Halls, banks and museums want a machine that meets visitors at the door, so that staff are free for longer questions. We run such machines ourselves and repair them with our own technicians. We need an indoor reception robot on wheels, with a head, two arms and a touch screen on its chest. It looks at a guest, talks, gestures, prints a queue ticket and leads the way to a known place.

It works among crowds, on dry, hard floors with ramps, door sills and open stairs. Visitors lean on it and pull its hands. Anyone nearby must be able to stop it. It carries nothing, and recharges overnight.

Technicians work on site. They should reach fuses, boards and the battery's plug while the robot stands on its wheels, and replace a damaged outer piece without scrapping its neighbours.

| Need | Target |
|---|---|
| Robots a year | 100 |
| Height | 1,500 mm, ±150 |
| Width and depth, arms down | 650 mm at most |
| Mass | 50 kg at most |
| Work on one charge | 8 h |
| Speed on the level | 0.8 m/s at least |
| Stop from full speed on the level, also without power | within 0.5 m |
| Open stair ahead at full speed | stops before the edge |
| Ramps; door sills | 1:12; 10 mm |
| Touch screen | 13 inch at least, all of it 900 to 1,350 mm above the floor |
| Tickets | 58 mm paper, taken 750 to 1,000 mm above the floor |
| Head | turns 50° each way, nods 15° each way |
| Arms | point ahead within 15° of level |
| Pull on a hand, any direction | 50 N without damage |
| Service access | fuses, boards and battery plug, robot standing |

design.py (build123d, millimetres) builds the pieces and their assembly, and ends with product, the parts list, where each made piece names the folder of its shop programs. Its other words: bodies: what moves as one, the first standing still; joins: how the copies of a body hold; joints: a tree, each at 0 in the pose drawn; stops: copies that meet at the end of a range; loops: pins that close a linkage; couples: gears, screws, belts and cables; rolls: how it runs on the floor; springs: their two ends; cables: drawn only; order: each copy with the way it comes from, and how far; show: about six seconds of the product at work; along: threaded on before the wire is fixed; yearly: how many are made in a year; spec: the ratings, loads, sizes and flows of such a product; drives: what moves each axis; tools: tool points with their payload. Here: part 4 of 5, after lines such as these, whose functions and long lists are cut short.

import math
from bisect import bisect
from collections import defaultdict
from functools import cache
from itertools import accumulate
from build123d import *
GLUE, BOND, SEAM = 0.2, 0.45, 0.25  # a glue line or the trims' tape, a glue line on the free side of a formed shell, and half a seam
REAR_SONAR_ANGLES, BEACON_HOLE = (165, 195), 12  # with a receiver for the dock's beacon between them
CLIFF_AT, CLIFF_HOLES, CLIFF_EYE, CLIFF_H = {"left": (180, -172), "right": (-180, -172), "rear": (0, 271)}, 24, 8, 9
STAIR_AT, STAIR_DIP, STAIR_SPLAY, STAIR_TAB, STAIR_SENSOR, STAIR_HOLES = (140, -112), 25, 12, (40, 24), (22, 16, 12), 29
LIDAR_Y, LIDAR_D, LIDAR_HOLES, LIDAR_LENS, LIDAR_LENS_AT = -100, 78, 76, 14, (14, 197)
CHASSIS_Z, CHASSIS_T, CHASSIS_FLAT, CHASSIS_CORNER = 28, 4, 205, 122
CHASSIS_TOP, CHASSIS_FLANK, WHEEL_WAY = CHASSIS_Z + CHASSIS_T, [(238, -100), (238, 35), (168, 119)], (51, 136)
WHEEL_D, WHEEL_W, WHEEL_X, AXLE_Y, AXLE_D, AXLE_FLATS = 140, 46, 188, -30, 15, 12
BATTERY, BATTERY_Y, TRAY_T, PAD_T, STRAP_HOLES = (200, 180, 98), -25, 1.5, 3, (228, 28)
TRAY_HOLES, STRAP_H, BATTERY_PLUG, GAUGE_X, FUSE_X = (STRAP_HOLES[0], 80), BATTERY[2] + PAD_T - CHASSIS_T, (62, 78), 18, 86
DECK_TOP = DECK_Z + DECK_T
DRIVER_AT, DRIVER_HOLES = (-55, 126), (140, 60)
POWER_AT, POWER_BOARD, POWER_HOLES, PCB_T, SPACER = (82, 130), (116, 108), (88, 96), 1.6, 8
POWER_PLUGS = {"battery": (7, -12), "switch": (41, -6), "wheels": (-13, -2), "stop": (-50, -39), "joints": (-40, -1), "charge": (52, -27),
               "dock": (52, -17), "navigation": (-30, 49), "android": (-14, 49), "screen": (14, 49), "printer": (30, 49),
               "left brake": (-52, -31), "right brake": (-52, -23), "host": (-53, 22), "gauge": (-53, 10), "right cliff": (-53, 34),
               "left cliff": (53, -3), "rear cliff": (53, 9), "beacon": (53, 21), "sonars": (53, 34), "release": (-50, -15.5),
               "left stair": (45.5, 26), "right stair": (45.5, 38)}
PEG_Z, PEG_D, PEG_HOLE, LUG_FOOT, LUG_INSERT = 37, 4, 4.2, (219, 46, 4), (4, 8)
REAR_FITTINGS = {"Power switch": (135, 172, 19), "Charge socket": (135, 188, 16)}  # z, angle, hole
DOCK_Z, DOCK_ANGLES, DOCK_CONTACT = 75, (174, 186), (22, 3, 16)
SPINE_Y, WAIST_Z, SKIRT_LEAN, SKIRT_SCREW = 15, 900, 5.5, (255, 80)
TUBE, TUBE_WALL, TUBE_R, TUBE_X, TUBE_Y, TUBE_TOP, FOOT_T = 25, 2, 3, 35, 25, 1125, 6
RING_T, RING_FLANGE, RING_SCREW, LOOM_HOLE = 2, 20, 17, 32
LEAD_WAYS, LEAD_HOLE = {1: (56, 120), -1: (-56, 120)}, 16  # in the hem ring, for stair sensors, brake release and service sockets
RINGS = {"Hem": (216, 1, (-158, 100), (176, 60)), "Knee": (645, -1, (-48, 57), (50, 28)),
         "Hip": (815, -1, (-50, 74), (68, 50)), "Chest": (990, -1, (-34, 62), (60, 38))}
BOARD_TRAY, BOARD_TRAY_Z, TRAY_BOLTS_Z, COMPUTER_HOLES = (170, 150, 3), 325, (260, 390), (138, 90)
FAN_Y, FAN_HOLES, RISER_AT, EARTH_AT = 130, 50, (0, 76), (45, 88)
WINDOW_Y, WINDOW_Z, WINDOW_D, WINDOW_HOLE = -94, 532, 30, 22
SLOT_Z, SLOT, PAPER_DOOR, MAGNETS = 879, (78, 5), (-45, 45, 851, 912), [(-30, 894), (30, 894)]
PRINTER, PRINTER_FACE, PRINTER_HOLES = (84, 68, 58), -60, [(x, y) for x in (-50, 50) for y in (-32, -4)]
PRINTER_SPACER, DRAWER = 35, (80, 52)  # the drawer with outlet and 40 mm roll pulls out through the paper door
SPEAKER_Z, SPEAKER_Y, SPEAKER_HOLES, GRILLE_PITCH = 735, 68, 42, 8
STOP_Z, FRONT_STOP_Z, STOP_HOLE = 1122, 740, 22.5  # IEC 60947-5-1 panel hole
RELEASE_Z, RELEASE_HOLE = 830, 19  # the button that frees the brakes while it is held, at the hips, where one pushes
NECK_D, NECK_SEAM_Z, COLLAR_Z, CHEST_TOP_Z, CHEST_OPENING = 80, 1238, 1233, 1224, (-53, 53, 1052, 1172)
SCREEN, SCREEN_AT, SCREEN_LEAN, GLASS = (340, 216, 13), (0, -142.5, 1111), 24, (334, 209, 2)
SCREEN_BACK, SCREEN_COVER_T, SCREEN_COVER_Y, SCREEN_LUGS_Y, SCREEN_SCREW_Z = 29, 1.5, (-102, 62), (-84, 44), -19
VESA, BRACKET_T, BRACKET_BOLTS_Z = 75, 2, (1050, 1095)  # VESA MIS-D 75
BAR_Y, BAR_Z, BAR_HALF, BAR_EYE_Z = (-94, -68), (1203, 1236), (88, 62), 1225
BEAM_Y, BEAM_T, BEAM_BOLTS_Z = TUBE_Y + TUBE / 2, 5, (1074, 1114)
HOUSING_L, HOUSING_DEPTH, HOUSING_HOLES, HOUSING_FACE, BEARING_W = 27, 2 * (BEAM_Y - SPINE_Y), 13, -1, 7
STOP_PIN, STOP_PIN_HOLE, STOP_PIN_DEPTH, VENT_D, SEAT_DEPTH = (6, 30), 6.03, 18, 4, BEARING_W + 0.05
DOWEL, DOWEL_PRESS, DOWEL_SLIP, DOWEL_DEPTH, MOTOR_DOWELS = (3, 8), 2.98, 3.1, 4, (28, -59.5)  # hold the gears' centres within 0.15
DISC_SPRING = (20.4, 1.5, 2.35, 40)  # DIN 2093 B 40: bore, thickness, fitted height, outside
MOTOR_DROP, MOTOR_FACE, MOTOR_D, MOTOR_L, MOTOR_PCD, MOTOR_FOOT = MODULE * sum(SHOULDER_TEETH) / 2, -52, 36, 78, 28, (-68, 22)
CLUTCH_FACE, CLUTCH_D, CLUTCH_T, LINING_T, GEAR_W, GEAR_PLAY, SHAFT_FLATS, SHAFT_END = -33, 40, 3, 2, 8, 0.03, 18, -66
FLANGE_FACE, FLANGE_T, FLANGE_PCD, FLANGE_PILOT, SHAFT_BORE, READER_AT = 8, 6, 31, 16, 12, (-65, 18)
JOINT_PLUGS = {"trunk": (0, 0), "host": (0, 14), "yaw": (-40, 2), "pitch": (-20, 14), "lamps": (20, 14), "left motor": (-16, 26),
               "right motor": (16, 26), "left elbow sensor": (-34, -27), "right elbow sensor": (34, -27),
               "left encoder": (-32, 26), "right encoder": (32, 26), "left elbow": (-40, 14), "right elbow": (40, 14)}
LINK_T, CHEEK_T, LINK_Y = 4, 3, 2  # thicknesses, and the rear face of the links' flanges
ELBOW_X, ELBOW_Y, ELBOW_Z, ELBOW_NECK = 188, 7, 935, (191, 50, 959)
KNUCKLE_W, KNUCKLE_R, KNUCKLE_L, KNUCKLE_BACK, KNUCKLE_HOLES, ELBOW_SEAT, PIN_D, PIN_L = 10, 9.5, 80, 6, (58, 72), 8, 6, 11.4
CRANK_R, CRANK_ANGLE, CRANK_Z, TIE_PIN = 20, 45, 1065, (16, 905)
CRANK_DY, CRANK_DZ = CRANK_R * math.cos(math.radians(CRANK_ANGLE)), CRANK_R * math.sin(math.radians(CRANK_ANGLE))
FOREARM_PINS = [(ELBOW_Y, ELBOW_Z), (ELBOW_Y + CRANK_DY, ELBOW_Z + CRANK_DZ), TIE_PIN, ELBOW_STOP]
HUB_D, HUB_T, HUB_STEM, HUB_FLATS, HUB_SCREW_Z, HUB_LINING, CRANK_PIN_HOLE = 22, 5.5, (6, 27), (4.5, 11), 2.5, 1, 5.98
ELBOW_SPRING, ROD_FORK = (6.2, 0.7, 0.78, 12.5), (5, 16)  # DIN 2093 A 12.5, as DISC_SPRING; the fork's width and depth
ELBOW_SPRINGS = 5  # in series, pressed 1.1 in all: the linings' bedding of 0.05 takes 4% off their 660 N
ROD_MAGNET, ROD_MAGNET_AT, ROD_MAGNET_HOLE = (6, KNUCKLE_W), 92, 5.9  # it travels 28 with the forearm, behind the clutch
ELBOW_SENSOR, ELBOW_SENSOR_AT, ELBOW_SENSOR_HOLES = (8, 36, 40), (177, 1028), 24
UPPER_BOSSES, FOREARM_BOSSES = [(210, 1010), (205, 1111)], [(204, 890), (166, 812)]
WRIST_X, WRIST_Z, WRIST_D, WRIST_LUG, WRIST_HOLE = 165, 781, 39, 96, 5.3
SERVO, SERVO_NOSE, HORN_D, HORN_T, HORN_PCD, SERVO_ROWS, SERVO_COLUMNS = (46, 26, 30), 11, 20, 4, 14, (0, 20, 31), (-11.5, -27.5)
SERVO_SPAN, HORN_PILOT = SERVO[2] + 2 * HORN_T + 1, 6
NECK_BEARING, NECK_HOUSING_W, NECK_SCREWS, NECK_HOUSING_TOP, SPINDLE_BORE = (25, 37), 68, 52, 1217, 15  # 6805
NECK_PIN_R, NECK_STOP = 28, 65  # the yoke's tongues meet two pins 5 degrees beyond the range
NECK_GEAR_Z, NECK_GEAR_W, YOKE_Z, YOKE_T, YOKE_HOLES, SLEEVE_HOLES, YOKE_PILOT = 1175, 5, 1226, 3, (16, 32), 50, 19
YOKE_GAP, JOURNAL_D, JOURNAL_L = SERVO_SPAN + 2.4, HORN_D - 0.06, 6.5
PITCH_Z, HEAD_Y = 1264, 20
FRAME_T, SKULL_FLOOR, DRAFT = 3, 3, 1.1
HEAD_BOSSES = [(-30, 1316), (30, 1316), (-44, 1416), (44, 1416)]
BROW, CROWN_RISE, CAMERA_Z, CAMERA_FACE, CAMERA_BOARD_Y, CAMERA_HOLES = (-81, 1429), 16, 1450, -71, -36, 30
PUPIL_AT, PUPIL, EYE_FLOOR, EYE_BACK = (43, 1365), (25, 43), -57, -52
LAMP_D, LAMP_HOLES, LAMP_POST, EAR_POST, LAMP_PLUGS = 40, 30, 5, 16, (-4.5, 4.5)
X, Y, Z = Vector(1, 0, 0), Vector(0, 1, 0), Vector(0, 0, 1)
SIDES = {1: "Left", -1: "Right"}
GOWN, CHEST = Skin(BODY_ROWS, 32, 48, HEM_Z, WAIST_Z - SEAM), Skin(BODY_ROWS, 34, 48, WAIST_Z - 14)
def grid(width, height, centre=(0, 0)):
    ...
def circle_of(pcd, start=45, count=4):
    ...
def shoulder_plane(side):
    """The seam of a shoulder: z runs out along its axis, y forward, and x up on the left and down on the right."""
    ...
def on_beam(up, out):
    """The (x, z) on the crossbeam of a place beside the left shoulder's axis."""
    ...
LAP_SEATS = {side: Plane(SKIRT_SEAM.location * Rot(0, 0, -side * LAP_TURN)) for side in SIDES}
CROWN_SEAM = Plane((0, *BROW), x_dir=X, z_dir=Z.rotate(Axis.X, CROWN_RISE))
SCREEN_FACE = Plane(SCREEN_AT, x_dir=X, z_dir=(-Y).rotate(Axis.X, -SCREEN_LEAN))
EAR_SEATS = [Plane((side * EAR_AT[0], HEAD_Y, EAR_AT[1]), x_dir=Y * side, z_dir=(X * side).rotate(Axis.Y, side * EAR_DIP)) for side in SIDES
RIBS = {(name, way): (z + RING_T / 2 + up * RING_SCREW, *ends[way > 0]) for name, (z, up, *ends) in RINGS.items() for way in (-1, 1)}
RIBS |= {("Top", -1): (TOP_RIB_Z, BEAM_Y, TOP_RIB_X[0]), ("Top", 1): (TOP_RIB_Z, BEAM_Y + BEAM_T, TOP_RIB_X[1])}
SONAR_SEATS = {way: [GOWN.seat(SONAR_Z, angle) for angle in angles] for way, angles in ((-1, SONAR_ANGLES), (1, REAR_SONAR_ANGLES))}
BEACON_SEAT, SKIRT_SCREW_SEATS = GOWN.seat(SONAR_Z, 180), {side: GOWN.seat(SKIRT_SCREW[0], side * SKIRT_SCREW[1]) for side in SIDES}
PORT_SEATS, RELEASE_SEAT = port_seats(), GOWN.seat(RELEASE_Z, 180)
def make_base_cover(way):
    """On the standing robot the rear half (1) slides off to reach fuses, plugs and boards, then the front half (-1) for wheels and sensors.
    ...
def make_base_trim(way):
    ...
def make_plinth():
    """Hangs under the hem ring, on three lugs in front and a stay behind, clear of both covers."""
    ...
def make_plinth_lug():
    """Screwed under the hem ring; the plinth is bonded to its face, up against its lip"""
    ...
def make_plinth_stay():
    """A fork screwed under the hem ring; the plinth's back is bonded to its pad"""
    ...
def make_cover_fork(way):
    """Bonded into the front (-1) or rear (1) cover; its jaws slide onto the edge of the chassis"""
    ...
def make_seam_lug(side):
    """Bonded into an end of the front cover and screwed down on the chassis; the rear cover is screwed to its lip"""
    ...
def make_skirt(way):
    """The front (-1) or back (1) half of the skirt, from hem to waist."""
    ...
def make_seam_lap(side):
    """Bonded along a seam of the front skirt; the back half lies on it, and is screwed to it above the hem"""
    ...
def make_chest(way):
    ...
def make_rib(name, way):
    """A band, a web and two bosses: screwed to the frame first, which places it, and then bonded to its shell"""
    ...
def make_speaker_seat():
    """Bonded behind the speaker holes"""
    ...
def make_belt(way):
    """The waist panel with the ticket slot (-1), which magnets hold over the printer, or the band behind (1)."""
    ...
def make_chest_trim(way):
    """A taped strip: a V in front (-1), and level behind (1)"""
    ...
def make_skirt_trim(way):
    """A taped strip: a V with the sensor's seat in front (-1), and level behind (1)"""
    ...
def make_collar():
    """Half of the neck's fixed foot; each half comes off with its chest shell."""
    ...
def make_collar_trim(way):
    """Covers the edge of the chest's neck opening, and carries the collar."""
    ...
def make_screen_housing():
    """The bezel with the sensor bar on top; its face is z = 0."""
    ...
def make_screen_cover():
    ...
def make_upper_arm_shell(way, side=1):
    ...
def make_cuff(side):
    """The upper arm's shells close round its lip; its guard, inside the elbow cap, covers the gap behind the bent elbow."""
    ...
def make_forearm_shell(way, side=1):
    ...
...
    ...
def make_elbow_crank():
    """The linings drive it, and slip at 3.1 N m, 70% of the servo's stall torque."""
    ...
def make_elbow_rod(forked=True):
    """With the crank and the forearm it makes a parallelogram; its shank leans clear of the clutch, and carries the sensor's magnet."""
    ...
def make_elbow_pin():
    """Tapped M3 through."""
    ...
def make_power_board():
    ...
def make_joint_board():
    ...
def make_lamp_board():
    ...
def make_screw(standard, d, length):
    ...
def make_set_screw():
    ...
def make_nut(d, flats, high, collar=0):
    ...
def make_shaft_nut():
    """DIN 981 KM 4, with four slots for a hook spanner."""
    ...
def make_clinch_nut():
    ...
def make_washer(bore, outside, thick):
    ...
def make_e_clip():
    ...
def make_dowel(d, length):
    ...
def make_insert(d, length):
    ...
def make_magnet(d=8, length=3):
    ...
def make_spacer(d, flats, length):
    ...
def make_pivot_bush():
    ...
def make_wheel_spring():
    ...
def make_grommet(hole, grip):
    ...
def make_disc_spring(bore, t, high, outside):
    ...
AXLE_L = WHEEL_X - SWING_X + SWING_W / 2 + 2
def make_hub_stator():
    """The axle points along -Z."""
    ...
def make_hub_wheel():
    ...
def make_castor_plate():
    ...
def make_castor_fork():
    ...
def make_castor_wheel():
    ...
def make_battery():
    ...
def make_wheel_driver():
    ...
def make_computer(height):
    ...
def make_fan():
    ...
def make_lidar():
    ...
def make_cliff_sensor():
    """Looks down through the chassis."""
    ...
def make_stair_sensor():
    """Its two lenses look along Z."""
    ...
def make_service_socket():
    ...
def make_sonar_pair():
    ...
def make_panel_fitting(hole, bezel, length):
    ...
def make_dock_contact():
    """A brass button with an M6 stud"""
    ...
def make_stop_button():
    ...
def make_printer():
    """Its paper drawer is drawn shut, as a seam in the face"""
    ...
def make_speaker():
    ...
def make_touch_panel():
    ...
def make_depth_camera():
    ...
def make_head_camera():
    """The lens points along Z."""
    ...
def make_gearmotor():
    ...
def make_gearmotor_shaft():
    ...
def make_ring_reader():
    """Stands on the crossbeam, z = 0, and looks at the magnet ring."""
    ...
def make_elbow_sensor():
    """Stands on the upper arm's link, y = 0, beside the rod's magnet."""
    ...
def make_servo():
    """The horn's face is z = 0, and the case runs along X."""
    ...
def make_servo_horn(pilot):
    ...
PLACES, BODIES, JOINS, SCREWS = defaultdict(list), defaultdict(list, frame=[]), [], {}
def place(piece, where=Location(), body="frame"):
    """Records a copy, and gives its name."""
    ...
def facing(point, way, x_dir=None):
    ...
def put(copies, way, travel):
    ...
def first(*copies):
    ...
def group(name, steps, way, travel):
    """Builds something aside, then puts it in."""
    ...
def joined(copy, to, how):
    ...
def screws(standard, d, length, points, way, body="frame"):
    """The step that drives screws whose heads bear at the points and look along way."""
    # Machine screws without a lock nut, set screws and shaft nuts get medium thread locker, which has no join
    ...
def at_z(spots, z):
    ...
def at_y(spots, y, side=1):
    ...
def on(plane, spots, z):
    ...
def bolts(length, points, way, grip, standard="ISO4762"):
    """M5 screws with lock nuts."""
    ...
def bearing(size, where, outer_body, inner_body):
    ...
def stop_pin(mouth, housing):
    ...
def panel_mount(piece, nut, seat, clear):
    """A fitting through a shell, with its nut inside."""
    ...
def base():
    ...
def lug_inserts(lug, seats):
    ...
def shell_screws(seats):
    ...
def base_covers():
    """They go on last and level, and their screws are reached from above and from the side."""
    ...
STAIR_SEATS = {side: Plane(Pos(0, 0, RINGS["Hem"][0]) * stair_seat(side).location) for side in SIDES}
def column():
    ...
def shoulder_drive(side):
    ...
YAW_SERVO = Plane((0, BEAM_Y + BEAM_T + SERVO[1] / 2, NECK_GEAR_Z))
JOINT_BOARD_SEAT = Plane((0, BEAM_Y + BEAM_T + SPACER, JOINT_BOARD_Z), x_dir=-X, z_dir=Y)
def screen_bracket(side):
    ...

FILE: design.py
def crossbeam():
    back, level = BEAM_Y + BEAM_T, lambda z: Pos(0, SPINE_Y, z)
    beam = place("Crossbeam", Plane.XZ.offset(-back))
    dowels = lambda spots: put([joined(place("Dowel", facing(p, -Y)), beam, "press") for p in at_y(spots, back)], Y, 12)
    steps = [
        first(beam),
        put([joined(place(piece, facing(p, -Y)), beam, "snap")
             for piece, spots in (("Beam grommet", [BEAM_WINDOW]), ("Arm grommet", mirrored([ARM_WAY]))) for p in at_y(spots, back)], Y, 15),
        *group("neck bearing", [
            first(housing := place("Neck housing", level(NECK_MID) * Rot(0, 0, 180))),
            put([stop_pin(level(NECK_HOUSING_TOP) * Pos(side * NECK_PIN_R, 0), housing) for side in SIDES], Z, 25),
            put(bearing(6805, level(NECK_HOUSING_TOP - BEARING_W), "frame", "neck"), Z, 15),
            put(place("Neck spindle", level(NECK_GEAR_Z), "neck"), Z, 50),
            put(place("Neck spacer", level(NECK_HOUSING_TOP - HOUSING_L + BEARING_W), "neck"), -Z, 40),
            put(bearing(6805, level(NECK_HOUSING_TOP - HOUSING_L), "frame", "neck"), -Z, 30),
            put(place("Neck gear", level(NECK_GEAR_Z), "neck"), -Z, 25),
            put(place("Set screw", facing((0, SPINE_Y - SPINDLE_FLAT - 5, NECK_GEAR_Z + NECK_SET_Z), -Y), "neck"), -Y, 15)], -Y, 60),
        dowels(p for p in BEAM_DOWELS if p[1] == NECK_MID), screws("ISO4762", 4, 12, at_y(BEAM_NECK_SCREWS, back), Y),
        *group("yaw servo", [
            first(place("Servo", YAW_SERVO), place("Servo horn", YAW_SERVO, "neck pinion")),
            put(place("Neck pinion", YAW_SERVO, "neck pinion"), Z, 10),
            screws("ISO7380", 3, 8, on(YAW_SERVO, circle_of(HORN_PCD), NECK_GEAR_W), Z, "neck pinion")], Y, 30),
        screws("ISO7380", 3, 10, at_y(BEAM_SERVO_SCREWS, BEAM_Y), -Y),
        *shoulder_drive(1), *shoulder_drive(-1), dowels(p for p in BEAM_DOWELS if p[1] != NECK_MID),
        screws("ISO4762", 4, 12, at_y(BEAM_SHOULDER_SCREWS, back), Y), screws("ISO7380", 4, 10, at_y(BEAM_MOTOR_SCREWS, back), Y),
        screws("ISO7380", 3, 10, at_y(BEAM_READER_SCREWS, back), Y),
        put([place("Board spacer", facing(p, Y)) for p in at_y(BEAM_BOARD_SCREWS, back)], Y, 15), put(place("Joint board", JOINT_BOARD_SEAT), Y, 20),
        screws("ISO7380", 3, 6, at_y(BEAM_BOARD_SCREWS, back + SPACER + PCB_T), Y)]
    return [
        *group("crossbeam", steps, Z, 160), *bolts(40, at_y(BEAM_BOLTS, back), Y, BEAM_T + TUBE),
        *screen_bracket(1), *screen_bracket(-1)]


def body_shell(part, way, ribs, extras):
    """The frame is the bonding jig: the ribs are screwed to it, and the shell half with its fittings is bonded onto them there."""
    half = "front" if way < 0 else "back"
    shell = place(f"{part} {half}")
    steps = [put([joined(place(f"{name} rib {half}"), shell, "glue") for name in ribs], Y * way, 60)]
    for name in ribs:
        z, face, x = RIBS[name, way]
        if way > 0:
            steps.append(screws("ISO7380", 4, 10, at_y(mirrored([(x, z)]), face + 4), Y))
        else:
            length, grip = (16, BEAM_T) if name == "Top" else (13, RING_T)
            steps.append(screws("TAPPING", 4.2, length, at_y(mirrored([(x, z)]), face + grip), Y))
    fittings = [first(shell), put(joined(place(f"{part} trim {half}"), shell, "glue"), Y * way, 100), *extras(shell)]
    return steps + group(f"{part} {half}".lower(), fittings, Y * way, 260)


def skirt_fittings(shell):
    steps = [put(joined(place("Presence sensor", facing((0, WINDOW_Y, WINDOW_Z), -Y)), "Skirt trim front-1", "glue"), -Y, 35),
             *panel_mount("Stop button", "Stop button nut", FRONT_STOP_SEAT, 0.7)]
    for side, hand in SIDES.items():
        lap = joined(place(f"{hand} seam lap", LAP_SEATS[side]), shell, "glue")
        steps += group(f"{hand} lap".lower(), [first(lap), *lug_inserts(lap, [SKIRT_SCREW_SEATS[side]])], X * -side, 20)
    return steps


def collar(half, turn, shell):
    trim = joined(place(f"Collar trim {half}"), shell, "glue")
    return [put(trim, Z, 30), put(joined(place("Collar", Pos(0, SPINE_Y, COLLAR_Z) * Rot(0, 0, turn)), trim, "glue"), Z, 30)]


STOP_SEAT = CHEST.seat(STOP_Z, 180).offset(BOND - GLUE)  # on the free side of the formed wall
FRONT_STOP_SEAT = GOWN.seat(FRONT_STOP_Z, 0).offset(BOND - GLUE)


def body_shells():
    skirt, chest = ("Hem", "Knee", "Hip"), ("Chest", "Top")
    speaker = Plane((0, SPEAKER_Y, SPEAKER_Z), x_dir=X, z_dir=-Y)
    panel = place("Waist panel")
    return [
        *body_shell("Skirt", -1, skirt, skirt_fittings),
        *body_shell("Chest", -1, chest, lambda shell: collar("front", 180, shell)),
        *body_shell("Skirt", 1, skirt, lambda shell: [
            put(joined(place("Speaker seat"), shell, "glue"), -Y, 40), put(place("Speaker", speaker), -Y, 30),
            screws("TAPPING", 2.9, 9.5, on(speaker, grid(SPEAKER_HOLES, SPEAKER_HOLES), 2), -Y),
            *panel_mount("Brake release", "Switch nut", RELEASE_SEAT.offset(BOND - GLUE), 0.7)]),
        *shell_screws(seat.offset(BOND - GLUE) for seat in SKIRT_SCREW_SEATS.values()),
        *body_shell("Chest", 1, chest, lambda shell: [*collar("back", 0, shell), *panel_mount("Stop button", "Stop button nut", STOP_SEAT, 0.7)]),
        put(joined(place("Waist band"), "Chest back-1", "glue"), Y, 110),
        *group("waist panel", [first(panel), put([joined(joined(place("Magnet", facing(p, -Y)), panel, "glue"), "Printer-1", "magnet")
                                                  for p in at_y(MAGNETS, PRINTER_FACE)], Y, 15)], -Y, 110)]


def screen():
    out, housing, cover = SCREEN_FACE.z_dir, place("Screen housing", SCREEN_FACE), place("Screen cover", SCREEN_FACE)
    floor = SCREEN_COVER_T - SCREEN_BACK
    return [
        put(cover, out, 30), screws("ISO7380", 4, 6, on(SCREEN_FACE, grid(VESA, VESA), floor), out),
        put(joined(place("Screen grommet", facing(SCREEN_FACE.offset(floor).origin, -out)), cover, "snap"), out, 20),
        *group("screen", [first(housing), put(joined(place("Touch panel", SCREEN_FACE), housing, "glue"), out, 30),
                          put(joined(place("Depth camera", Pos(0, BAR_Y[0] + 2, BAR_EYE_Z)), housing, "glue"), Y, 35)], out, 40),
        *(screws("TAPPING", 2.9, 9.5, on(SCREEN_FACE, [(side * (SCREEN[0] / 2 - 1), y) for y in SCREEN_LUGS_Y], SCREEN_SCREW_Z), X * side)
          for side in SIDES)]


def arm(side):
    hand, name, seam, out = SIDES[side], SIDES[side].lower(), shoulder_plane(side), X * side
    upper, fore, crank, link, palm = (f"{name} {part}" for part in ("upper arm", "forearm", "crank", "rod", "hand"))
    across = lambda dx, y, z: Vector(side * (ELBOW_X + dx), y, z)
    axis, half, wrist = (ELBOW_Y, ELBOW_Z), PIN_L / 2, lambda dz: Pos(side * WRIST_X, SPINE_Y, WRIST_Z + dz)
    servo, crank_pin = Plane((side * HORN_X, SPINE_Y, CRANK_Z), x_dir=Z, z_dir=-out), (SPINE_Y + CRANK_DY, CRANK_Z + CRANK_DZ)
    knuckle, hand_copy = place("Knuckle", facing(across(0, *axis), X, Y), upper), place(f"{hand} hand", body=palm)
    bush = joined(place("Elbow bush", facing(across(-KNUCKLE_W / 2, *axis), out), upper), knuckle, "press")
    wrist_screw, insert = screws("ISO4762", 5, 16, [wrist(LINK_T + 2.7).position], Z, palm), place("Wrist insert", wrist(0), palm)
    JOINS.append([wrist_screw["put"][0], insert, "glue"])  # thread locker, which keeps the friction as it was set
    JOINS.append([insert, hand_copy, "press"])  # knurled, and melted in
    stack = [servo.offset(PLATE_FACE + CLUTCH_T + k * ELBOW_SPRING[2]) for k in range(ELBOW_SPRINGS + 1)]
    rod_seat = facing(across(0, *FOREARM_PINS[1]) - X * (KNUCKLE_W / 2), X, (0, SPINE_Y - ELBOW_Y, CRANK_Z - ELBOW_Z))
    elbow_rod = place("Elbow rod", rod_seat, link)
    magnet = joined(place("Rod magnet", rod_seat * Pos(ROD_MAGNET_AT, 0), link), elbow_rod, "press")
    clutch = [("Elbow lining", servo.offset(HUB_T)), ("Elbow crank", facing(servo.offset(CRANK_FACE).origin, -out, (0, CRANK_DY, CRANK_DZ))),
              ("Elbow lining", servo.offset(CRANK_FACE + LINK_T)), ("Elbow clutch plate", servo.offset(PLATE_FACE)),
              *(("Elbow disc spring", stack[k] if k % 2 else facing(stack[k + 1].origin, out)) for k in range(ELBOW_SPRINGS)),
              ("Lock nut M6", stack[-1])]
    drive = [
        first(place("Servo", servo, upper), place("Servo horn", servo, crank)), put(place("Clutch hub", servo, crank), -out, 10),
        screws("ISO7380", 3, 6, on(servo, circle_of(HORN_PCD), HUB_SCREW_Z), -out, crank) | {"travel": 30},
        *(put(place(piece, where, crank), -out, 25) for piece, where in clutch)]
    skeleton = [
        first(place(f"{hand} forearm link", body=fore)),
        *group(palm, [first(hand_copy), put(insert, Z, 15)], -Z, 20),
        put(place("Friction washer", wrist(LINK_T), palm), Z, 15), put(place("Wave washer", wrist(LINK_T + 1.1), palm), Z, 15),
        put(place("Washer M5", wrist(LINK_T + 1.7), palm), Z, 15), wrist_screw,
        put([place("Elbow pin", facing(across(-half, *p), out), fore) for p in FOREARM_PINS], out, 15),
        screws("ISO7380", 3, 8, [across(-half - LINK_T, *p) for p in FOREARM_PINS], -out, fore),
        put(place("Thrust washer", facing(across(-half, *axis), out), fore), out, 15),
        *group(f"{name} knuckle", [first(knuckle), put(bush, out, 15)], out, 40),
        put(place("Thrust washer", facing(across(half, *axis), -out), fore), out, 15),
        *group(link, [first(elbow_rod), put(magnet, out, 15)], out, 20),
        put(place("Elbow cheek", Plane.YZ.offset(side * (ELBOW_X + half + CHEEK_T / 2) - CHEEK_T / 2), fore), out, 25),
        screws("ISO7380", 3, 8, [across(half + CHEEK_T, *p) for p in FOREARM_PINS], out, fore),
        {"group": f"{name} elbow shells", "steps": [
            first(place(f"{hand} elbow cap", body=fore)),
            put(place(f"{hand} cuff", body=upper), (Z - Y).normalized(), 70)
            | {"turn": {"at": list(across(0, *axis)), "axis": list(X), "angle": 100}}]},
        {"put": [f"@{name} elbow shells"], "path": [[0, 2, 30], [0, 0, 30], [0, 8, 0], [0, 0, 160]]},
        *group(f"{name} elbow servo", drive, -Y, 40),
        put(joined(place("Crank pin", facing(across(KNUCKLE_W / 2, *crank_pin), -out), crank), f"Elbow crank-{len(PLACES['Elbow crank'])}", "press"),
            -out, 25),
        put(place(f"{hand} upper arm link", body=upper), Z, 120),
        screws("ISO7380", 4, 12, at_y(KNUCKLE_SCREWS, LINK_Y - LINK_T, side), -Y, upper),
        screws("ISO7380", 3, 8, at_y(ELBOW_SERVO_SCREWS, LINK_Y - LINK_T, side), -Y, upper),
        put(place("Elbow sensor", Pos(at_y([ELBOW_SENSOR_AT], LINK_Y, side)[0]), upper), Y, 50),
        screws("ISO7380", 3, 10, at_y(ELBOW_SENSOR_SCREWS, LINK_Y - LINK_T, side), -Y, upper)]
    return [
        *group(f"{name} arm", skeleton, seam.z_dir, 30),
        screws("ISO7380", 4, 10, on(seam, circle_of(FLANGE_PCD), FLANGE_FACE + LINK_T), seam.z_dir, upper),
        put([place(f"{hand} upper arm front", body=upper), place(f"{hand} forearm front", body=fore)], -Y, 50),
        put([place(f"{hand} upper arm back", body=upper), place(f"{hand} forearm back", body=fore)], Y, 70),
        screws("TAPPING", 2.9, 16, at_y(UPPER_BOSSES, LINK_Y + 5, side), Y, upper),
        screws("TAPPING", 2.9, 16, at_y(FOREARM_BOSSES, LINK_Y + 5, side), Y, fore)]


def lamp(plane):
    """A lamp board on its posts, with its LEDs toward the diffuser."""
    back = plane.offset(LAMP_POST + PCB_T)
    return [put(place("Lamp board", facing(back.origin, -back.z_dir, back.x_dir), "head"), back.z_dir, 15),
            screws("TAPPING", 2.2, 6.5, on(back, [(side * LAMP_HOLES / 2, 0) for side in SIDES], 0), back.z_dir, "head")]


def ear_back(seat):
    return Plane(seat.offset(9 + LAMP_POST - EAR_POST).origin, x_dir=seat.x_dir, z_dir=-seat.z_dir)


def head():
    servo, front = Plane((YOKE_GAP / 2, SPINE_Y, PITCH_Z), x_dir=Z, z_dir=X), SPINE_Y - SERVO[1] / 2
    idler, back = Plane(servo.offset(-SERVO_SPAN).origin, x_dir=Z, z_dir=-X), front + SERVO[1] + FRAME_T
    camera = Plane((0, CAMERA_BOARD_Y, CAMERA_Z), x_dir=X, z_dir=-Y)
    part = lambda piece, where=Location(): place(piece, where, "head")
    face = part("Face")
    steps = [first(face), put(joined(part("Mouth"), face, "glue"), -Y, 20)]
    for side, hand in SIDES.items():
        eye = joined(part(f"{hand} eye"), face, "glue")
        pupil = joined(part("Pupil", facing((side * PUPIL_AT[0], EYE_FLOOR, PUPIL_AT[1]), -Y, X)), eye, "glue")
        steps += group(f"{hand} eye".lower(), [first(eye), put(pupil, -Y, 35), *lamp(eye_back(side))], -Y, 60)
    steps += group("crown", [first(joined(part("Crown", CROWN_SEAM), face, "glue")), put(part("Head camera", camera), Y, 36),
                             screws("TAPPING", 2.2, 6.5, on(camera, [(side * CAMERA_HOLES / 2, 0) for side in SIDES], -PCB_T), Y, "head")], Z, 50)
    steps = [
        *group("neck yoke", [
            first(place("Neck yoke", Pos(0, SPINE_Y, YOKE_Z), "neck")),
            {"put": [part("Servo", servo), place("Servo horn", servo, "neck"), place("Servo disc", idler, "neck")],
             "path": [[-2.2, 0, 0], [0, 0, 45]]},
            screws("ISO7380", 3, 6, on(servo, circle_of(HORN_PCD), YOKE_T), X, "neck"), put(place("Pitch journal", idler, "neck"), -X, 12),
            screws("ISO7380", 3, 10, on(idler, circle_of(HORN_PCD), JOURNAL_L), -X, "neck")], Z, 30),
        screws("ISO7380", 3, 8, at_z(grid(*YOKE_HOLES, (0, SPINE_Y)), YOKE_Z + YOKE_T), Z, "neck"),
        put(place("Neck sleeve", Pos(0, SPINE_Y, PITCH_Z), "neck"), Z, 90),
        screws("ISO7380", 3, 16, [(0, SPINE_Y + way * SLEEVE_HOLES / 2, NECK_SEAM_Z + 4) for way in (-1, 1)], Z, "neck"),
        put(part("Head frame", Plane.XZ.offset(-front)), Z, 30), screws("ISO7380", 3, 8, at_y(FRAME_SCREWS, front - FRAME_T), -Y, "head"),
        put(part("Pitch stop", Plane.XZ.offset(-back)), Z, 30), screws("ISO7380", 3, 8, at_y(FRAME_SCREWS, back), Y, "head"),
        *group("face", steps, -Y, 110), put(part("Skull"), Y, 130), screws("TAPPING", 4.2, 19, at_y(HEAD_BOSSES, front + SKULL_FLOOR), Y, "head")]
    for hand, seat in zip(SIDES.values(), EAR_SEATS):
        rim = joined(part("Ear rim", seat), face, "glue")
        light = joined(part("Ear light", seat), rim, "glue")
        steps += group(f"{hand} ear".lower(), [first(rim), put(light, seat.z_dir, 25),
                                               put(joined(part("Ear cap", seat), light, "glue"), seat.z_dir, 20),
                                               *lamp(ear_back(seat))], seat.z_dir, 40)
    return steps


ORDER = [*base(), *column(), *crossbeam(), *body_shells(), *arm(1), *arm(-1), *head(), *screen(), *base_covers()]


# ---------------------------------------------------------------- cables
POWER_LEAD, SIGNAL_LEAD, EARTH_LEAD = "#b0281e rubber", "black rubber", "#5fa02a rubber"


def cable(d, finish, *way):
    """A cable along corners, each rounded to 3.3 diameters; a body's name holds for the corners after it."""
    corners, body = [], "frame"
    for item in way:
        if isinstance(item, str):
            body = item
        else:
            corners.append((body, Vector(item)))
    runs = [(q - p).normalized() for (_, p), (_, q) in zip(corners, corners[1:])]
    points = [(*corners[0], runs[0])]
    for (body, corner), before, after in zip(corners[1:], runs, runs[1:]):
        reach = 3.3 * d * math.tan(math.radians(before.get_angle(after)) / 2)
        points += [(body, corner - before * reach, before), (body, corner + after * reach, after)] if reach > 0.5 else [(body, corner, after)]
    points.append((*corners[-1], runs[-1]))
    return {"d": d, "finish": finish, "through": [[body, [round(v, 2) for v in point], [round(v, 3) for v in run]] for body, point, run in points]}


def in_bushing(centre, k):
    """Place k of ten round the bore of a large bushing; None is its middle."""
    u, v = (0, 0) if k is None else circle_of(20, 0, 10)[k]
    return centre[0] + u, centre[1] + v


def riser(k, *heights):
    return [(*in_bushing(RISER_AT, k), z) for z in heights]


def spine(k, *heights):
    return [(*in_bushing((0, TUBE_Y), k), z) for z in heights]


def lead_way(side, off, *heights, across=0):
    x, y = LEAD_WAYS[side]
    return [(x + across, y + off, z) for z in heights]


def power_plug(name, z):
    """From a pad of the power board up to a height."""
    spot = tuple(Vector(POWER_AT) + Vector(POWER_PLUGS[name]))[:2]
    return [(*spot, CHASSIS_TOP + SPACER + PCB_T), (*spot, z)]


def joint_plug(name, out):
    return [JOINT_BOARD_SEAT.from_local_coords((*JOINT_PLUGS[name], PCB_T + z)) for z in (0, out)]


def socket(way, x, up, length):
    """From a socket on the top (1) or bottom (-1) of the navigation (-1) or Android (1) computer."""
    return [(x, TUBE_Y + way * (TUBE / 2 + BOARD_TRAY[2] + 18), BOARD_TRAY_Z + up * (54 + z)) for z in (0, length)]


def through_beam(name, out, k, y):
    """From a plug of the joint board forward through the crossbeam's bushing, as far as y."""
    (pad, turn), (x, z) = joint_plug(name, out), in_bushing(BEAM_WINDOW, k)
    return [pad, turn, (x, turn.Y, z), (x, y, z)]


def behind(seat, *depths):
    return [seat.origin - seat.z_dir * depth for depth in depths]


def base_cables():
    driver = lambda x, z: [(DRIVER_AT[0] + x, DRIVER_AT[1] - 39, height) for height in (CHASSIS_TOP + 38, z)]
    battery = lambda x, *out: [(x, BATTERY_Y + BATTERY[1] / 2 + y, CHASSIS_Z + BATTERY_PLUG[1]) for y in out]
    axle = lambda side, y, z: [(side * 106, y, z), (side * 106, y, WHEEL_D / 2), "swing axle", (side * (WHEEL_X - AXLE_L), y, WHEEL_D / 2)]
    switch, charger = (GOWN.seat(z, angle) for z, angle, _ in REAR_FITTINGS.values())
    return [
        cable(8, POWER_LEAD, *power_plug("battery", 96), *battery(BATTERY_PLUG[0], 24, 10)),
        cable(3, SIGNAL_LEAD, *power_plug("gauge", 96), *battery(GAUGE_X, 30, 3)),
        cable(5, POWER_LEAD, *power_plug("switch", 100), *behind(switch, 50, 28)),
        cable(4, POWER_LEAD, *power_plug("charge", 90), *behind(charger, 45, 18)),
        *(cable(2.5, POWER_LEAD, *(Vector(p) + X * 2 * side for p in power_plug("dock", 78)), (side * 27, 250, 88),
                *behind(GOWN.seat(DOCK_Z, angle), 24, 16))
          for side, angle in zip(SIDES, DOCK_ANGLES)),
        cable(8, POWER_LEAD, *power_plug("wheels", 126), *driver(45, 126)[::-1]),
        *(cable(6, SIGNAL_LEAD, *driver(x, 144), (side * 92, 36, 144), *axle(side, AXLE_Y - 2, 144)) for side, x in zip(SIDES, (15, -15))),
        *(cable(3, POWER_LEAD, *power_plug(f"{hand.lower()} brake", 136), *axle(side, AXLE_Y + 3, 136)) for side, hand in SIDES.items()),
        cable(4, SIGNAL_LEAD, *driver(-45, 100), (-60, 115, 160), *riser(5, 190, 236), *socket(-1, -10, -1, 35)[::-1]),
        cable(4, SIGNAL_LEAD, *power_plug("host", 110), *riser(4, 192, 228), *socket(-1, 30, -1, 43)[::-1])]


def sensor_cables():
    beside = lambda seat, *offsets: [seat.from_local_coords((x, 0, -13.5)) for x in offsets]
    cliff = lambda name, z: [(*CLIFF_AT[name], height) for height in (z, CHASSIS_TOP + CLIFF_H)]
    front, rear = SONAR_SEATS[-1], SONAR_SEATS[1]
    stair = lambda side: [STAIR_SEATS[side].from_local_coords((0, -STAIR_SENSOR[1] / 2 - up, 7)) for up in (22, 0)]
    return [
        *(cable(3, SIGNAL_LEAD, *power_plug(f"{hand.lower()} stair", 162), *lead_way(side, -3, 162, 244), (side * 100, 30, 244), *stair(side))
          for side, hand in SIDES.items()),
        cable(4, SIGNAL_LEAD, (0, LIDAR_Y + 45, DECK_TOP + 10), *riser(7, DECK_TOP + 10, 228), (0, -8, 228), *socket(-1, -50, -1, 43)[::-1]),
        *(cable(3, SIGNAL_LEAD, *beside(a, 28, 40), *beside(b, -40, -28)) for a, b in zip(front, front[1:])),
        cable(3, SIGNAL_LEAD, *beside(front[0], -28, -42), (-222, 5, 162), (-60, 125, 168), *riser(6, 196, 232), (-8, 0, 232),
              *socket(-1, -30, -1, 30)[::-1]),
        cable(3, SIGNAL_LEAD, *power_plug("sonars", 92), *behind(rear[0], 40, 16)),
        cable(3, SIGNAL_LEAD, *(rear[0].from_local_coords((20, 0, -z)) for z in (16, 36)), *behind(rear[1], 36, 16)),
        cable(3, SIGNAL_LEAD, *power_plug("beacon", 100), *behind(BEACON_SEAT, 60, 14)),
        *(cable(3, SIGNAL_LEAD, *power_plug(f"{hand.lower()} cliff", 140), (side * 70, 70, 140), (side * 80, -125, 140), *cliff(hand.lower(), 100))
          for side, hand in SIDES.items()),
        cable(3, SIGNAL_LEAD, *power_plug("rear cliff", 82), (0, 225, 82), (0, 254, 82), *cliff("rear", 54)),
        *(cable(2.5, SIGNAL_LEAD, *behind(seat, 16, 29), *lead_way(1, 1.5 * way, 200, z, across=4), *socket(way, 50, -1, 33)[::-1])
          for way, z, seat in zip((-1, 1), (230, 234), PORT_SEATS))]

def column_cables():
    up = lambda k, slot, z: [*riser(k, 192, 420), *spine(slot, 540, z)]
    from_android = lambda x, slot, z: [*socket(1, x, 1, 40), *spine(slot, 540, z)]
    trunk, host, (stop_x, stop_z) = through_beam("trunk", 25, None, TUBE_Y), through_beam("host", 15, 8, 22), in_bushing(BEAM_WINDOW, 3)
    screen = lambda x, y, end: [SCREEN_FACE.from_local_coords(p) for p in ((x, y, -60), (x, y, -18), (x, end, -18))]
    printer_back = PRINTER_FACE + PRINTER[1] - 4
    front_stop = lambda way: [(x, y, FRONT_STOP_Z + 5 * way) for x, y in ((-17, 34), (-17, 5), (-4, -32), (-4, FRONT_STOP_SEAT.origin.Y + 34))]
    earth_pad, earth_lug = (POWER_SCREWS[0][0], POWER_SCREWS[0][1] + 3), (EARTH_AT[0] - 4, EARTH_AT[1])  # ring terminals under the screws' heads
    return [
        cable(2.5, EARTH_LEAD, *((*earth_pad, z) for z in (CHASSIS_TOP + SPACER + PCB_T, 120)), *riser(2, 192, 236),
              *((*earth_lug, z) for z in (236, RINGS["Hem"][0] + RING_T))),
        cable(7, POWER_LEAD, *power_plug("joints", 140), *up(None, None, 0)[:-1], *trunk[::-1]),
        cable(4, POWER_LEAD, *power_plug("navigation", 110), *riser(8, 192, 236), *socket(-1, 10, -1, 35)[::-1]),
        cable(4, POWER_LEAD, *power_plug("android", 110), *riser(9, 192, 232), *socket(1, 10, -1, 15)[::-1]),
        cable(4, POWER_LEAD, *power_plug("screen", 110), *up(1, 0, 1075), *screen(7, 3, -50)),
        cable(4, POWER_LEAD, *power_plug("printer", 110), *up(0, 1, SLOT_Z), (8, printer_back, SLOT_Z)),
        cable(4, POWER_LEAD, *power_plug("stop", 110), *up(3, 3, FRONT_STOP_Z - 48), *front_stop(-1)),
        cable(4, POWER_LEAD, *front_stop(1)[::-1], *spine(3, FRONT_STOP_Z + 48, 1010), (stop_x, 14, 1050), (stop_x, 14, stop_z), (stop_x, 66, stop_z),
              (stop_x, 66, STOP_Z - 9.5)),
        cable(4, SIGNAL_LEAD, *socket(-1, 10, 1, 40), *spine(8, 540, 1010), *host[::-1]),
        cable(4, POWER_LEAD, *power_plug("release", 100), *lead_way(1, 3, 170, 260), (20, 76, 400), *spine(2, 540, RELEASE_Z + 6),
              *behind(RELEASE_SEAT, 28)),
        cable(5, SIGNAL_LEAD, *socket(-1, 50, 1, 30), (62, TUBE_Y, BOARD_TRAY_Z + 90), *socket(1, 50, 1, 30)[::-1]),  # Ethernet
        cable(3, SIGNAL_LEAD, *socket(-1, -10, 1, 60), (0, -40, WINDOW_Z), (0, WINDOW_Y + 24, WINDOW_Z)),
        cable(3, SIGNAL_LEAD, *socket(1, -30, -1, 20), (-20, 85, 226), (-20, FAN_Y - 30, 226)),
        cable(3, SIGNAL_LEAD, *from_android(-50, 4, 670), (0, SPEAKER_Y - 17, 700), (0, SPEAKER_Y - 17, SPEAKER_Z - 15)),
        cable(4, SIGNAL_LEAD, *from_android(-30, 5, SLOT_Z), (-10, printer_back, SLOT_Z)),
        cable(5, SIGNAL_LEAD, *from_android(-10, 6, 1075), *screen(-7, 3, -50)),
        cable(4, SIGNAL_LEAD, *from_android(30, 9, 1060), *screen(0, -3, 125.5))]


def arm_cables(side):
    name, way_x = SIDES[side].lower(), ARM_WAY[0]
    at = lambda up, out, y: at_y([on_beam(up, out)], y, side)[0]
    motor_end, (sensor_x, sensor_z) = MOTOR_FACE - MOTOR_L, ELBOW_SENSOR_AT
    return [
        cable(4, POWER_LEAD, *through_beam(f"{name} motor", 15, 0 if side > 0 else 5, 24), at(-MOTOR_DROP, motor_end - 19, 24),
              at(-MOTOR_DROP, motor_end, 24)),
        cable(3, SIGNAL_LEAD, *joint_plug(f"{name} encoder", 14), (side * (way_x - 3), 56, 1140), at(3, -88, 56), at(3, -88, 32),
              at(3, READER_AT[0] - 4.5, 32)),
        cable(4, SIGNAL_LEAD, *joint_plug(f"{name} elbow", 20), (side * (way_x + 4), 62, 1130), at(-2, -88, 62), at(-2, -88, SPINE_Y),
              at(-2, SHAFT_END, SPINE_Y),
              f"{name} upper arm", at(-2, FLANGE_FACE + 8, SPINE_Y), corner := at(-2, 55, SPINE_Y), (*corner[:2], CRANK_Z + SERVO[0] - SERVO_NOSE)),
        cable(2.5, SIGNAL_LEAD, *joint_plug(f"{name} elbow sensor", 14), (side * 62, 64, 1030), (side * (way_x - 8), 60, 1130), at(1, -91.5, 60),
              at(2.5, -91.5, SPINE_Y), at(2.5, SHAFT_END, SPINE_Y), f"{name} upper arm", at(2.5, FLANGE_FACE + 16, SPINE_Y),
              (side * (sensor_x + 6), 38, 1135), *((side * sensor_x, 32, sensor_z + ELBOW_SENSOR[2] / 2 + up) for up in (45, 0)))]


def head_cables():
    def neck(x, y, spread):
        """Up through the spindle, and behind the pitch servo in a slack bow."""
        return [(x, SPINE_Y + y, 1150), (x, SPINE_Y + y, NECK_GEAR_Z), "neck", (x, SPINE_Y + y, YOKE_Z + 6), (spread, SPINE_Y + 25, PITCH_Z - 8),
                "head", (spread, SPINE_Y + 25, 1300)]

    def lamp_plug(plane, k, pole):
        return [plane.from_local_coords((pole, -LAMP_PLUGS[k], LAMP_POST + PCB_T + z)) for z in (0, 10 + 3 * k)]

    lamps = [ear_back(EAR_SEATS[1]), eye_back(-1), eye_back(1), ear_back(EAR_SEATS[0])]
    cores = ((1, POWER_LEAD), (-1, SIGNAL_LEAD))
    servo_y, servo_top = YAW_SERVO.origin.Y, PITCH_Z + SERVO[0] - SERVO_NOSE
    return [
        cable(4, SIGNAL_LEAD, *joint_plug("yaw", 26), (26, 76, 1085), (26, servo_y, 1122), (26, servo_y, NECK_GEAR_Z - HORN_T - 0.5 - SERVO[2])),
        cable(4, SIGNAL_LEAD, *through_beam("pitch", 20, 9, 8), *neck(3, 2, 9), (9, SPINE_Y + 25, servo_top + 20), (9, SPINE_Y - 3, servo_top + 20),
              (9, SPINE_Y - 3, servo_top)),
        *(cable(1.6, core, *(Vector(p) + X * pole for p in through_beam("lamps", 20, 6, 8)), *neck(pole - 3, 2, pole - 9),
                (pole - 9, SPINE_Y + 25, 1335),
                *lamp_plug(lamps[0], 0, pole)[::-1]) for pole, core in cores),
        *(cable(1.6, core, "head", *lamp_plug(a, 1, pole), *lamp_plug(b, 0, pole)[::-1]) for a, b in zip(lamps, lamps[1:]) for pole, core in cores),
        cable(4, SIGNAL_LEAD, *socket(1, 10, 1, 40), *spine(7, 540, 1005), (0, 0, 1050), (0, 0, 1115), *neck(0, -3, 0),
              (0, SPINE_Y + 25, CAMERA_Z - 11), (0, CAMERA_BOARD_Y + 6, CAMERA_Z - 11))]


CABLES = [*base_cables(), *sensor_cables(), *column_cables(), *arm_cables(1), *arm_cables(-1), *head_cables()]


def copies(name, piece):
    return [where * piece for where in PLACES[name]]


if __name__ == "__main__":
    assembly = Compound(children=[
        *copies("Chassis plate", make_chassis_plate()),  # Chassis plate
        *copies("Castor bridge", make_castor_bridge()),  # Castor bridge
        *copies("Battery tray", make_battery_tray()),  # Battery tray
        *copies("Battery strap", make_battery_strap()),  # Battery strap
        *copies("Deck", make_deck()),  # Deck
        *copies("Column foot", make_column_foot()),  # Column foot
        *copies("Column tube", make_column_tube()),  # Column tube
        *copies("Crush sleeve", make_crush_sleeve()),  # Crush sleeve
        *copies("Hem gusset", make_hem_gusset()),  # Hem gusset
        *copies("Hem ring", make_ring("Hem")),  # Hem ring
        *copies("Knee ring", make_ring("Knee")),  # Knee ring
        *copies("Hip ring", make_ring("Hip")),  # Hip ring
        *copies("Chest ring", make_ring("Chest")),  # Chest ring
        *copies("Pivot bracket", make_pivot_bracket()),  # Pivot bracket
        *copies("Axle cap", make_axle_cap()),  # Axle cap
        *copies("Stabiliser bar", make_stabiliser_bar()),  # Stabiliser bar
        *copies("Motor bracket", make_motor_bracket()),  # Motor bracket
        *copies("Neck yoke", make_neck_yoke()),  # Neck yoke
        *copies("Clutch plate", make_clutch_plate()),  # Clutch plate
        *copies("Elbow clutch plate", make_elbow_clutch_plate()),  # Elbow clutch plate
        *copies("Elbow cheek", make_elbow_cheek()),  # Elbow cheek
        *copies("Left screen bracket", make_screen_bracket(1)),  # Left screen bracket
        *copies("Right screen bracket", make_screen_bracket(-1)),  # Right screen bracket
        *copies("Deck post", make_deck_post()),  # Deck post
        *copies("Spring post", make_spring_post()),  # Spring post
        *copies("Bearing spacer", make_bearing_spacer()),  # Bearing spacer
        *copies("Clutch spacer", make_clutch_spacer()),  # Clutch spacer
        *copies("Neck spacer", make_neck_spacer()),  # Neck spacer
        *copies("Clutch hub", make_clutch_hub()),  # Clutch hub
        *copies("Pitch journal", make_pitch_journal()),  # Pitch journal
        *copies("Shoulder shaft", make_shoulder_shaft()),  # Shoulder shaft
        *copies("Shoulder gear", make_shoulder_gear()),  # Shoulder gear
        *copies("Shoulder pinion", make_shoulder_pinion()),  # Shoulder pinion
        *copies("Neck pinion", make_neck_pinion()),  # Neck pinion
        *copies("Pivot pin", make_pivot_pin()),  # Pivot pin
        *copies("Elbow pin", make_elbow_pin()),  # Elbow pin
        *copies("Swing arm", make_swing_arm()),  # Swing arm
        *copies("Shoulder housing", make_shoulder_housing()),  # Shoulder housing
        *copies("Neck housing", make_neck_housing()),  # Neck housing
        *copies("Neck spindle", make_neck_spindle()),  # Neck spindle
        *copies("Neck gear", make_neck_gear()),  # Neck gear
        *copies("Crossbeam", make_crossbeam()),  # Crossbeam
        *copies("Knuckle", make_knuckle()),  # Knuckle
        *copies("Board tray", make_board_tray()),  # Board tray
        *copies("Head frame", make_head_frame()),  # Head frame
        *copies("Pitch stop", make_pitch_stop()),  # Pitch stop
        *copies("Elbow crank", make_elbow_crank()),  # Elbow crank
        *copies("Screen cover", make_screen_cover()),  # Screen cover
        *copies("Drop stop", make_drop_stop()),  # Drop stop
        *copies("Elbow rod", make_elbow_rod()),  # Elbow rod
        *copies("Dock contact", make_dock_contact()),  # Dock contact
        *copies("Wheel spring", make_wheel_spring()),  # Wheel spring
        *copies("Battery pad", make_battery_pad()),  # Battery pad
        *copies("Power board", make_power_board()),  # Power board
        *copies("Joint board", make_joint_board()),  # Joint board
        *copies("Lamp board", make_lamp_board()),  # Lamp board
        *copies("Base cover", make_base_cover(-1)),  # Base cover
        *copies("Base trim", make_base_trim(-1)),  # Base trim
        *copies("Rear cover", make_base_cover(1)),  # Rear cover
        *copies("Rear trim", make_base_trim(1)),  # Rear trim
        *copies("Plinth", make_plinth()),  # Plinth
        *copies("Skirt front", make_skirt(-1)),  # Skirt front
        *copies("Skirt trim front", make_skirt_trim(-1)),  # Skirt trim front
        *copies("Chest front", make_chest(-1)),  # Chest front
        *copies("Chest trim front", make_chest_trim(-1)),  # Chest trim front
        *copies("Hem rib front", make_rib("Hem", -1)),  # Hem rib front
        *copies("Knee rib front", make_rib("Knee", -1)),  # Knee rib front
        *copies("Hip rib front", make_rib("Hip", -1)),  # Hip rib front
        *copies("Chest rib front", make_rib("Chest", -1)),  # Chest rib front
        *copies("Top rib front", make_rib("Top", -1)),  # Top rib front
        *copies("Skirt back", make_skirt(1)),  # Skirt back
        *copies("Skirt trim back", make_skirt_trim(1)),  # Skirt trim back
        *copies("Chest back", make_chest(1)),  # Chest back
        *copies("Chest trim back", make_chest_trim(1)),  # Chest trim back
        *copies("Hem rib back", make_rib("Hem", 1)),  # Hem rib back
        *copies("Knee rib back", make_rib("Knee", 1)),  # Knee rib back
        *copies("Hip rib back", make_rib("Hip", 1)),  # Hip rib back
        *copies("Chest rib back", make_rib("Chest", 1)),  # Chest rib back
        *copies("Top rib back", make_rib("Top", 1)),  # Top rib back
        *copies("Waist panel", make_belt(-1)),  # Waist panel
        *copies("Waist band", make_belt(1)),  # Waist band
        *copies("Collar trim front", make_collar_trim(-1)),  # Collar trim front
        *copies("Collar trim back", make_collar_trim(1)),  # Collar trim back
        *copies("Cover lug", make_cover_fork(1)),  # Cover lug
        *copies("Cover rail", make_cover_fork(-1)),  # Cover rail
        *copies("Seam lug", make_seam_lug(1)),  # Seam lug
        *copies("Right seam lug", make_seam_lug(-1)),  # Right seam lug
        *copies("Plinth lug", make_plinth_lug()),  # Plinth lug
        *copies("Plinth stay", make_plinth_stay()),  # Plinth stay
        *copies("Left seam lap", make_seam_lap(1)),  # Left seam lap
        *copies("Right seam lap", make_seam_lap(-1)),  # Right seam lap
        *copies("Speaker seat", make_speaker_seat()),  # Speaker seat
        *copies("Collar", make_collar()),  # Collar
        *copies("Screen housing", make_screen_housing()),  # Screen housing
        *copies("Neck sleeve", make_neck_sleeve()),  # Neck sleeve
        *copies("Crown", make_crown()),  # Crown
        *copies("Ear rim", make_ear_rim()),  # Ear rim
        *copies("Ear cap", make_ear_cap()),  # Ear cap
        *copies("Face", make_face_shell()),  # Face
        *copies("Skull", make_skull()),  # Skull
        *copies("Left upper arm link", make_upper_arm_link(1)),  # Left upper arm link
        *copies("Left upper arm front", make_upper_arm_shell(-1, 1)),  # Left upper arm front
        *copies("Left upper arm back", make_upper_arm_shell(1, 1)),  # Left upper arm back
        *copies("Left forearm link", make_forearm_link(1)),  # Left forearm link
        *copies("Left forearm front", make_forearm_shell(-1, 1)),  # Left forearm front
        *copies("Left forearm back", make_forearm_shell(1, 1)),  # Left forearm back
        *copies("Left cuff", make_cuff(1)),  # Left cuff
        *copies("Left elbow cap", make_elbow_cap(1)),  # Left elbow cap
        *copies("Left hand", make_hand(1)),  # Left hand
        *copies("Left eye", make_eye(1)),  # Left eye
        *copies("Right upper arm link", make_upper_arm_link(-1)),  # Right upper arm link
        *copies("Right upper arm front", make_upper_arm_shell(-1, -1)),  # Right upper arm front
        *copies("Right upper arm back", make_upper_arm_shell(1, -1)),  # Right upper arm back
        *copies("Right forearm link", make_forearm_link(-1)),  # Right forearm link
        *copies("Right forearm front", make_forearm_shell(-1, -1)),  # Right forearm front
        *copies("Right forearm back", make_forearm_shell(1, -1)),  # Right forearm back
        *copies("Right cuff", make_cuff(-1)),  # Right cuff
        *copies("Right elbow cap", make_elbow_cap(-1)),  # Right elbow cap
        *copies("Right hand", make_hand(-1)),  # Right hand
        *copies("Right eye", make_eye(-1)),  # Right eye
        *copies("Ear light", make_ear_light()),  # Ear light
        *copies("Pupil", make_pupil()),  # Pupil
        *copies("Mouth", make_mouth()),  # Mouth
        *copies("Hub motor stator", make_hub_stator()),  # Hub motor stator
        *copies("Hub motor wheel", make_hub_wheel()),  # Hub motor wheel
        *copies("Castor plate", make_castor_plate()),  # Castor plate
        *copies("Castor fork", make_castor_fork()),  # Castor fork
        *copies("Castor wheel", make_castor_wheel()),  # Castor wheel
        *copies("Pivot bush", make_pivot_bush()),  # Pivot bush
        *copies("Battery", make_battery()),  # Battery
        *copies("Wheel driver", make_wheel_driver()),  # Wheel driver
        *copies("Navigation computer", make_computer(38)),  # Navigation computer
        *copies("Android computer", make_computer(28)),  # Android computer
        *copies("Fan", make_fan()),  # Fan
        *copies("Lidar", make_lidar()),  # Lidar
        *copies("Sonar pair", make_sonar_pair()),  # Sonar pair
        *copies("Cliff sensor", make_cliff_sensor()),  # Cliff sensor
        *copies("Stair sensor", make_stair_sensor()),  # Stair sensor
        *copies("Beacon receiver", make_panel_fitting(BEACON_HOLE - 0.2, 15, 14)),  # Beacon receiver
        *copies("Service socket", make_service_socket()),  # Service socket
        *copies("Presence sensor", make_panel_fitting(WINDOW_HOLE - 0.4, WINDOW_D, 24)),  # Presence sensor
        *copies("Power switch", make_panel_fitting(19, 22, 28)),  # Power switch
        *copies("Brake release", make_panel_fitting(RELEASE_HOLE, 22, 28)),  # Brake release
        *copies("Switch nut", make_nut(19, 22, 3)),  # Switch nut
        *copies("Charge socket", make_panel_fitting(16, 19, 18)),  # Charge socket
        *copies("Socket nut", make_nut(16, 19, 3)),  # Socket nut
        *copies("Stop button", make_stop_button()),  # Stop button
        *copies("Stop button nut", make_nut(22, 27, 4)),  # Stop button nut
        *copies("Printer", make_printer()),  # Printer
        *copies("Speaker", make_speaker()),  # Speaker
        *copies("Touch panel", make_touch_panel()),  # Touch panel
        *copies("Depth camera", make_depth_camera()),  # Depth camera
        *copies("Head camera", make_head_camera()),  # Head camera
        *copies("Gearmotor", make_gearmotor()),  # Gearmotor
        *copies("Gearmotor shaft", make_gearmotor_shaft()),  # Gearmotor shaft
        *copies("Servo", make_servo()),  # Servo
        *copies("Servo horn", make_servo_horn(2)),  # Servo horn
        *copies("Servo disc", make_servo_horn(0)),  # Servo disc
        *copies("Magnet ring", make_washer(16.1, 26, 4)),  # Magnet ring
        *copies("Ring reader", make_ring_reader()),  # Ring reader
        *copies("Elbow sensor", make_elbow_sensor()),  # Elbow sensor
        *copies("Rod magnet", make_magnet(*ROD_MAGNET)),  # Rod magnet
        *copies("Clutch lining", make_washer(20.4, CLUTCH_D, LINING_T)),  # Clutch lining
        *copies("Disc spring", make_disc_spring(*DISC_SPRING)),  # Disc spring
        *copies("Elbow lining", make_washer(HUB_STEM[0] + 0.2, HUB_D, HUB_LINING)),  # Elbow lining
        *copies("Elbow disc spring", make_disc_spring(*ELBOW_SPRING)),  # Elbow disc spring
        *copies("Shaft nut", make_shaft_nut()),  # Shaft nut
        *copies("Printer spacer", make_spacer(4, 7, PRINTER_SPACER)),  # Printer spacer
        *copies("Board spacer", make_spacer(3, 5.5, SPACER)),  # Board spacer
        *copies("Ring grommet", make_grommet(LOOM_HOLE, RING_T)),  # Ring grommet
        *copies("Lead grommet", make_grommet(LEAD_HOLE, RING_T)),  # Lead grommet
        *copies("Screen grommet", make_grommet(LOOM_HOLE, SCREEN_COVER_T)),  # Screen grommet
        *copies("Beam grommet", make_grommet(LOOM_HOLE, BEAM_T)),  # Beam grommet
        *copies("Arm grommet", make_grommet(ARM_HOLE, BEAM_T)),  # Arm grommet
        *copies("Stop pin", make_dowel(*STOP_PIN)),  # Stop pin
        *copies("Dock washer", make_washer(6.4, 18, 1.6)),  # Dock washer
        *copies("Elbow bush", make_washer(PIN_D + 0.04, ELBOW_SEAT, KNUCKLE_W)),  # Elbow bush
        *copies("Thrust washer", make_washer(6.2, 16, 0.5)),  # Thrust washer
        *copies("Bearing 6804 inner ring", make_washer(20, 23.8, 7)),  # Bearing 6804 inner ring
        *copies("Bearing 6804 outer ring", make_sleeve(23.9, 32, 7)),  # Bearing 6804 outer ring
        *copies("Bearing 6805 inner ring", make_washer(25, 28.8, 7)),  # Bearing 6805 inner ring
        *copies("Bearing 6805 outer ring", make_sleeve(28.9, 37, 7)),  # Bearing 6805 outer ring
        *copies("E-clip", make_e_clip()),  # E-clip
        *copies("Dowel", make_dowel(*DOWEL)),  # Dowel
        *copies("Crank pin", make_dowel(PIN_D, KNUCKLE_W)),  # Crank pin
        *copies("Magnet", make_magnet()),  # Magnet
        *copies("Set screw", make_set_screw()),  # Set screw
        *copies("Lock nut M5", make_nut(5, 8, 4.7, 1.5)),  # Lock nut M5
        *copies("Lock nut M6", make_nut(6, 10, 5.2, 1.8)),  # Lock nut M6
        *copies("Clinch nut", make_clinch_nut()),  # Clinch nut
        *copies("Nut M6", make_nut(6, 10, 5.2)),  # Nut M6
        *copies("Wrist insert", make_insert(5, 10)),  # Wrist insert
        *copies("Lug insert", make_insert(*LUG_INSERT)),  # Lug insert
        *copies("Friction washer", make_washer(5.3, 10, 1)),  # Friction washer
        *copies("Wave washer", make_washer(5.3, 10, 0.5)),  # Wave washer
        *copies("Washer M5", make_washer(5.3, 10, 1)),  # Washer M5
        *copies("Button screw M3x10", make_screw("ISO7380", 3, 10)),  # Button screw M3x10
        *copies("Button screw M3x16", make_screw("ISO7380", 3, 16)),  # Button screw M3x16
        *copies("Button screw M3x6", make_screw("ISO7380", 3, 6)),  # Button screw M3x6
        *copies("Button screw M3x8", make_screw("ISO7380", 3, 8)),  # Button screw M3x8
        *copies("Button screw M4x10", make_screw("ISO7380", 4, 10)),  # Button screw M4x10
        *copies("Button screw M4x12", make_screw("ISO7380", 4, 12)),  # Button screw M4x12
        *copies("Button screw M4x20", make_screw("ISO7380", 4, 20)),  # Button screw M4x20
        *copies("Button screw M4x6", make_screw("ISO7380", 4, 6)),  # Button screw M4x6
        *copies("Button screw M4x8", make_screw("ISO7380", 4, 8)),  # Button screw M4x8
        *copies("Button screw M5x12", make_screw("ISO7380", 5, 12)),  # Button screw M5x12
        *copies("Cap screw M4x12", make_screw("ISO4762", 4, 12)),  # Cap screw M4x12
        *copies("Cap screw M4x8", make_screw("ISO4762", 4, 8)),  # Cap screw M4x8
        *copies("Cap screw M5x16", make_screw("ISO4762", 5, 16)),  # Cap screw M5x16
        *copies("Cap screw M5x35", make_screw("ISO4762", 5, 35)),  # Cap screw M5x35
        *copies("Cap screw M5x40", make_screw("ISO4762", 5, 40)),  # Cap screw M5x40
        *copies("Cap screw M6x12", make_screw("ISO4762", 6, 12)),  # Cap screw M6x12
        *copies("Cap screw M6x16", make_screw("ISO4762", 6, 16)),  # Cap screw M6x16
        *copies("Cap screw M6x20", make_screw("ISO4762", 6, 20)),  # Cap screw M6x20
        *copies("Cap screw M6x30", make_screw("ISO4762", 6, 30)),  # Cap screw M6x30
        *copies("Tapping screw 2.2x6.5", make_screw("TAPPING", 2.2, 6.5)),  # Tapping screw 2.2x6.5
        *copies("Tapping screw 2.9x16", make_screw("TAPPING", 2.9, 16)),  # Tapping screw 2.9x16
        *copies("Tapping screw 2.9x9.5", make_screw("TAPPING", 2.9, 9.5)),  # Tapping screw 2.9x9.5
        *copies("Tapping screw 4.2x13", make_screw("TAPPING", 4.2, 13)),  # Tapping screw 4.2x13
        *copies("Tapping screw 4.2x16", make_screw("TAPPING", 4.2, 16)),  # Tapping screw 4.2x16
        *copies("Tapping screw 4.2x19", make_screw("TAPPING", 4.2, 19)),  # Tapping screw 4.2x19
    ])

STEEL, TURNING_STEEL, SHEET_ALLOY, BAR_ALLOY = "mild steel S235", "free-cutting steel 11SMnPb30", "aluminium 5052-H32", "aluminium 6061-T6"
LINK_STEEL = "structural steel S355"  # 50 N on the hand bend the upper arm link with 233 MPa, the forearm link with 200
WHITE, PURPLE, LIT, BLACK, NYLON = "white paint", "#7b3a9c paint", "#9fd4f5 plastic", "black plastic", "white plastic"
POWDER, ZINC, ALLOY = "dark grey paint", "zinc steel", "aluminium"
# The two brakes stop it from 1 m/s in 0.35 m, 40 ms of delay included, without lifting the rear castor. It backs only to dock, at 0.2 m/s,
# and then stops in 20 mm of the rear cliff sensor's lead of 69. With the brake release held, 15 N roll the dead robot aside
HUB_MOTOR = "5.5 inch brushless hub motor 24 V 100 W with tyre, bearings, Hall sensors, encoder and spring-applied brake 2.5 N m, 7 W"
CASTOR = "swivel castor 45 mm, polyurethane, 40 kg"
GEARMOTOR = "geared DC motor 36 mm, 24 V 15 W, 51:1, 2.2 N m"
BUS_SERVO = "bus servo 24 V, 353:1, RS485, magnetic encoder, 1.5 N m rated, 4.4 N m stall"


def thread(d, pitch, start, way, length, male=False):
    return {"male": male, "d": d, "pitch": pitch, "from": list(Vector(start)), "to": list(Vector(start) + way * length)}


def made(material, finish, *threads):
    return {"material": material, "finish": finish, **({"threads": list(threads)} if threads else {})}


def bought(name, grams, finish=BLACK, *threads):
    return {"bought": name, "grams": grams, "finish": finish, **({"threads": list(threads)} if threads else {})}


def hinge(name, on_body, moves, at, axis, span=None, **more):
    return {"name": name, "type": "hinge", "on": on_body, "moves": moves, "at": list(at), "axis": list(axis),
            **({"range": list(span)} if span else {}), **more}


HORN_THREADS = [thread(3, 0.5, p, -Z, HORN_T) for p in circle_of(HORN_PCD)]
STRIP = made("PA12", PURPLE) | {"flexible": True}  # a springy nylon ribbon of 1.2 mm until tape holds it to its shell over its whole back
MADE = {
    "Chassis plate": made(STEEL, POWDER),
    "Castor bridge": made(STEEL, POWDER),
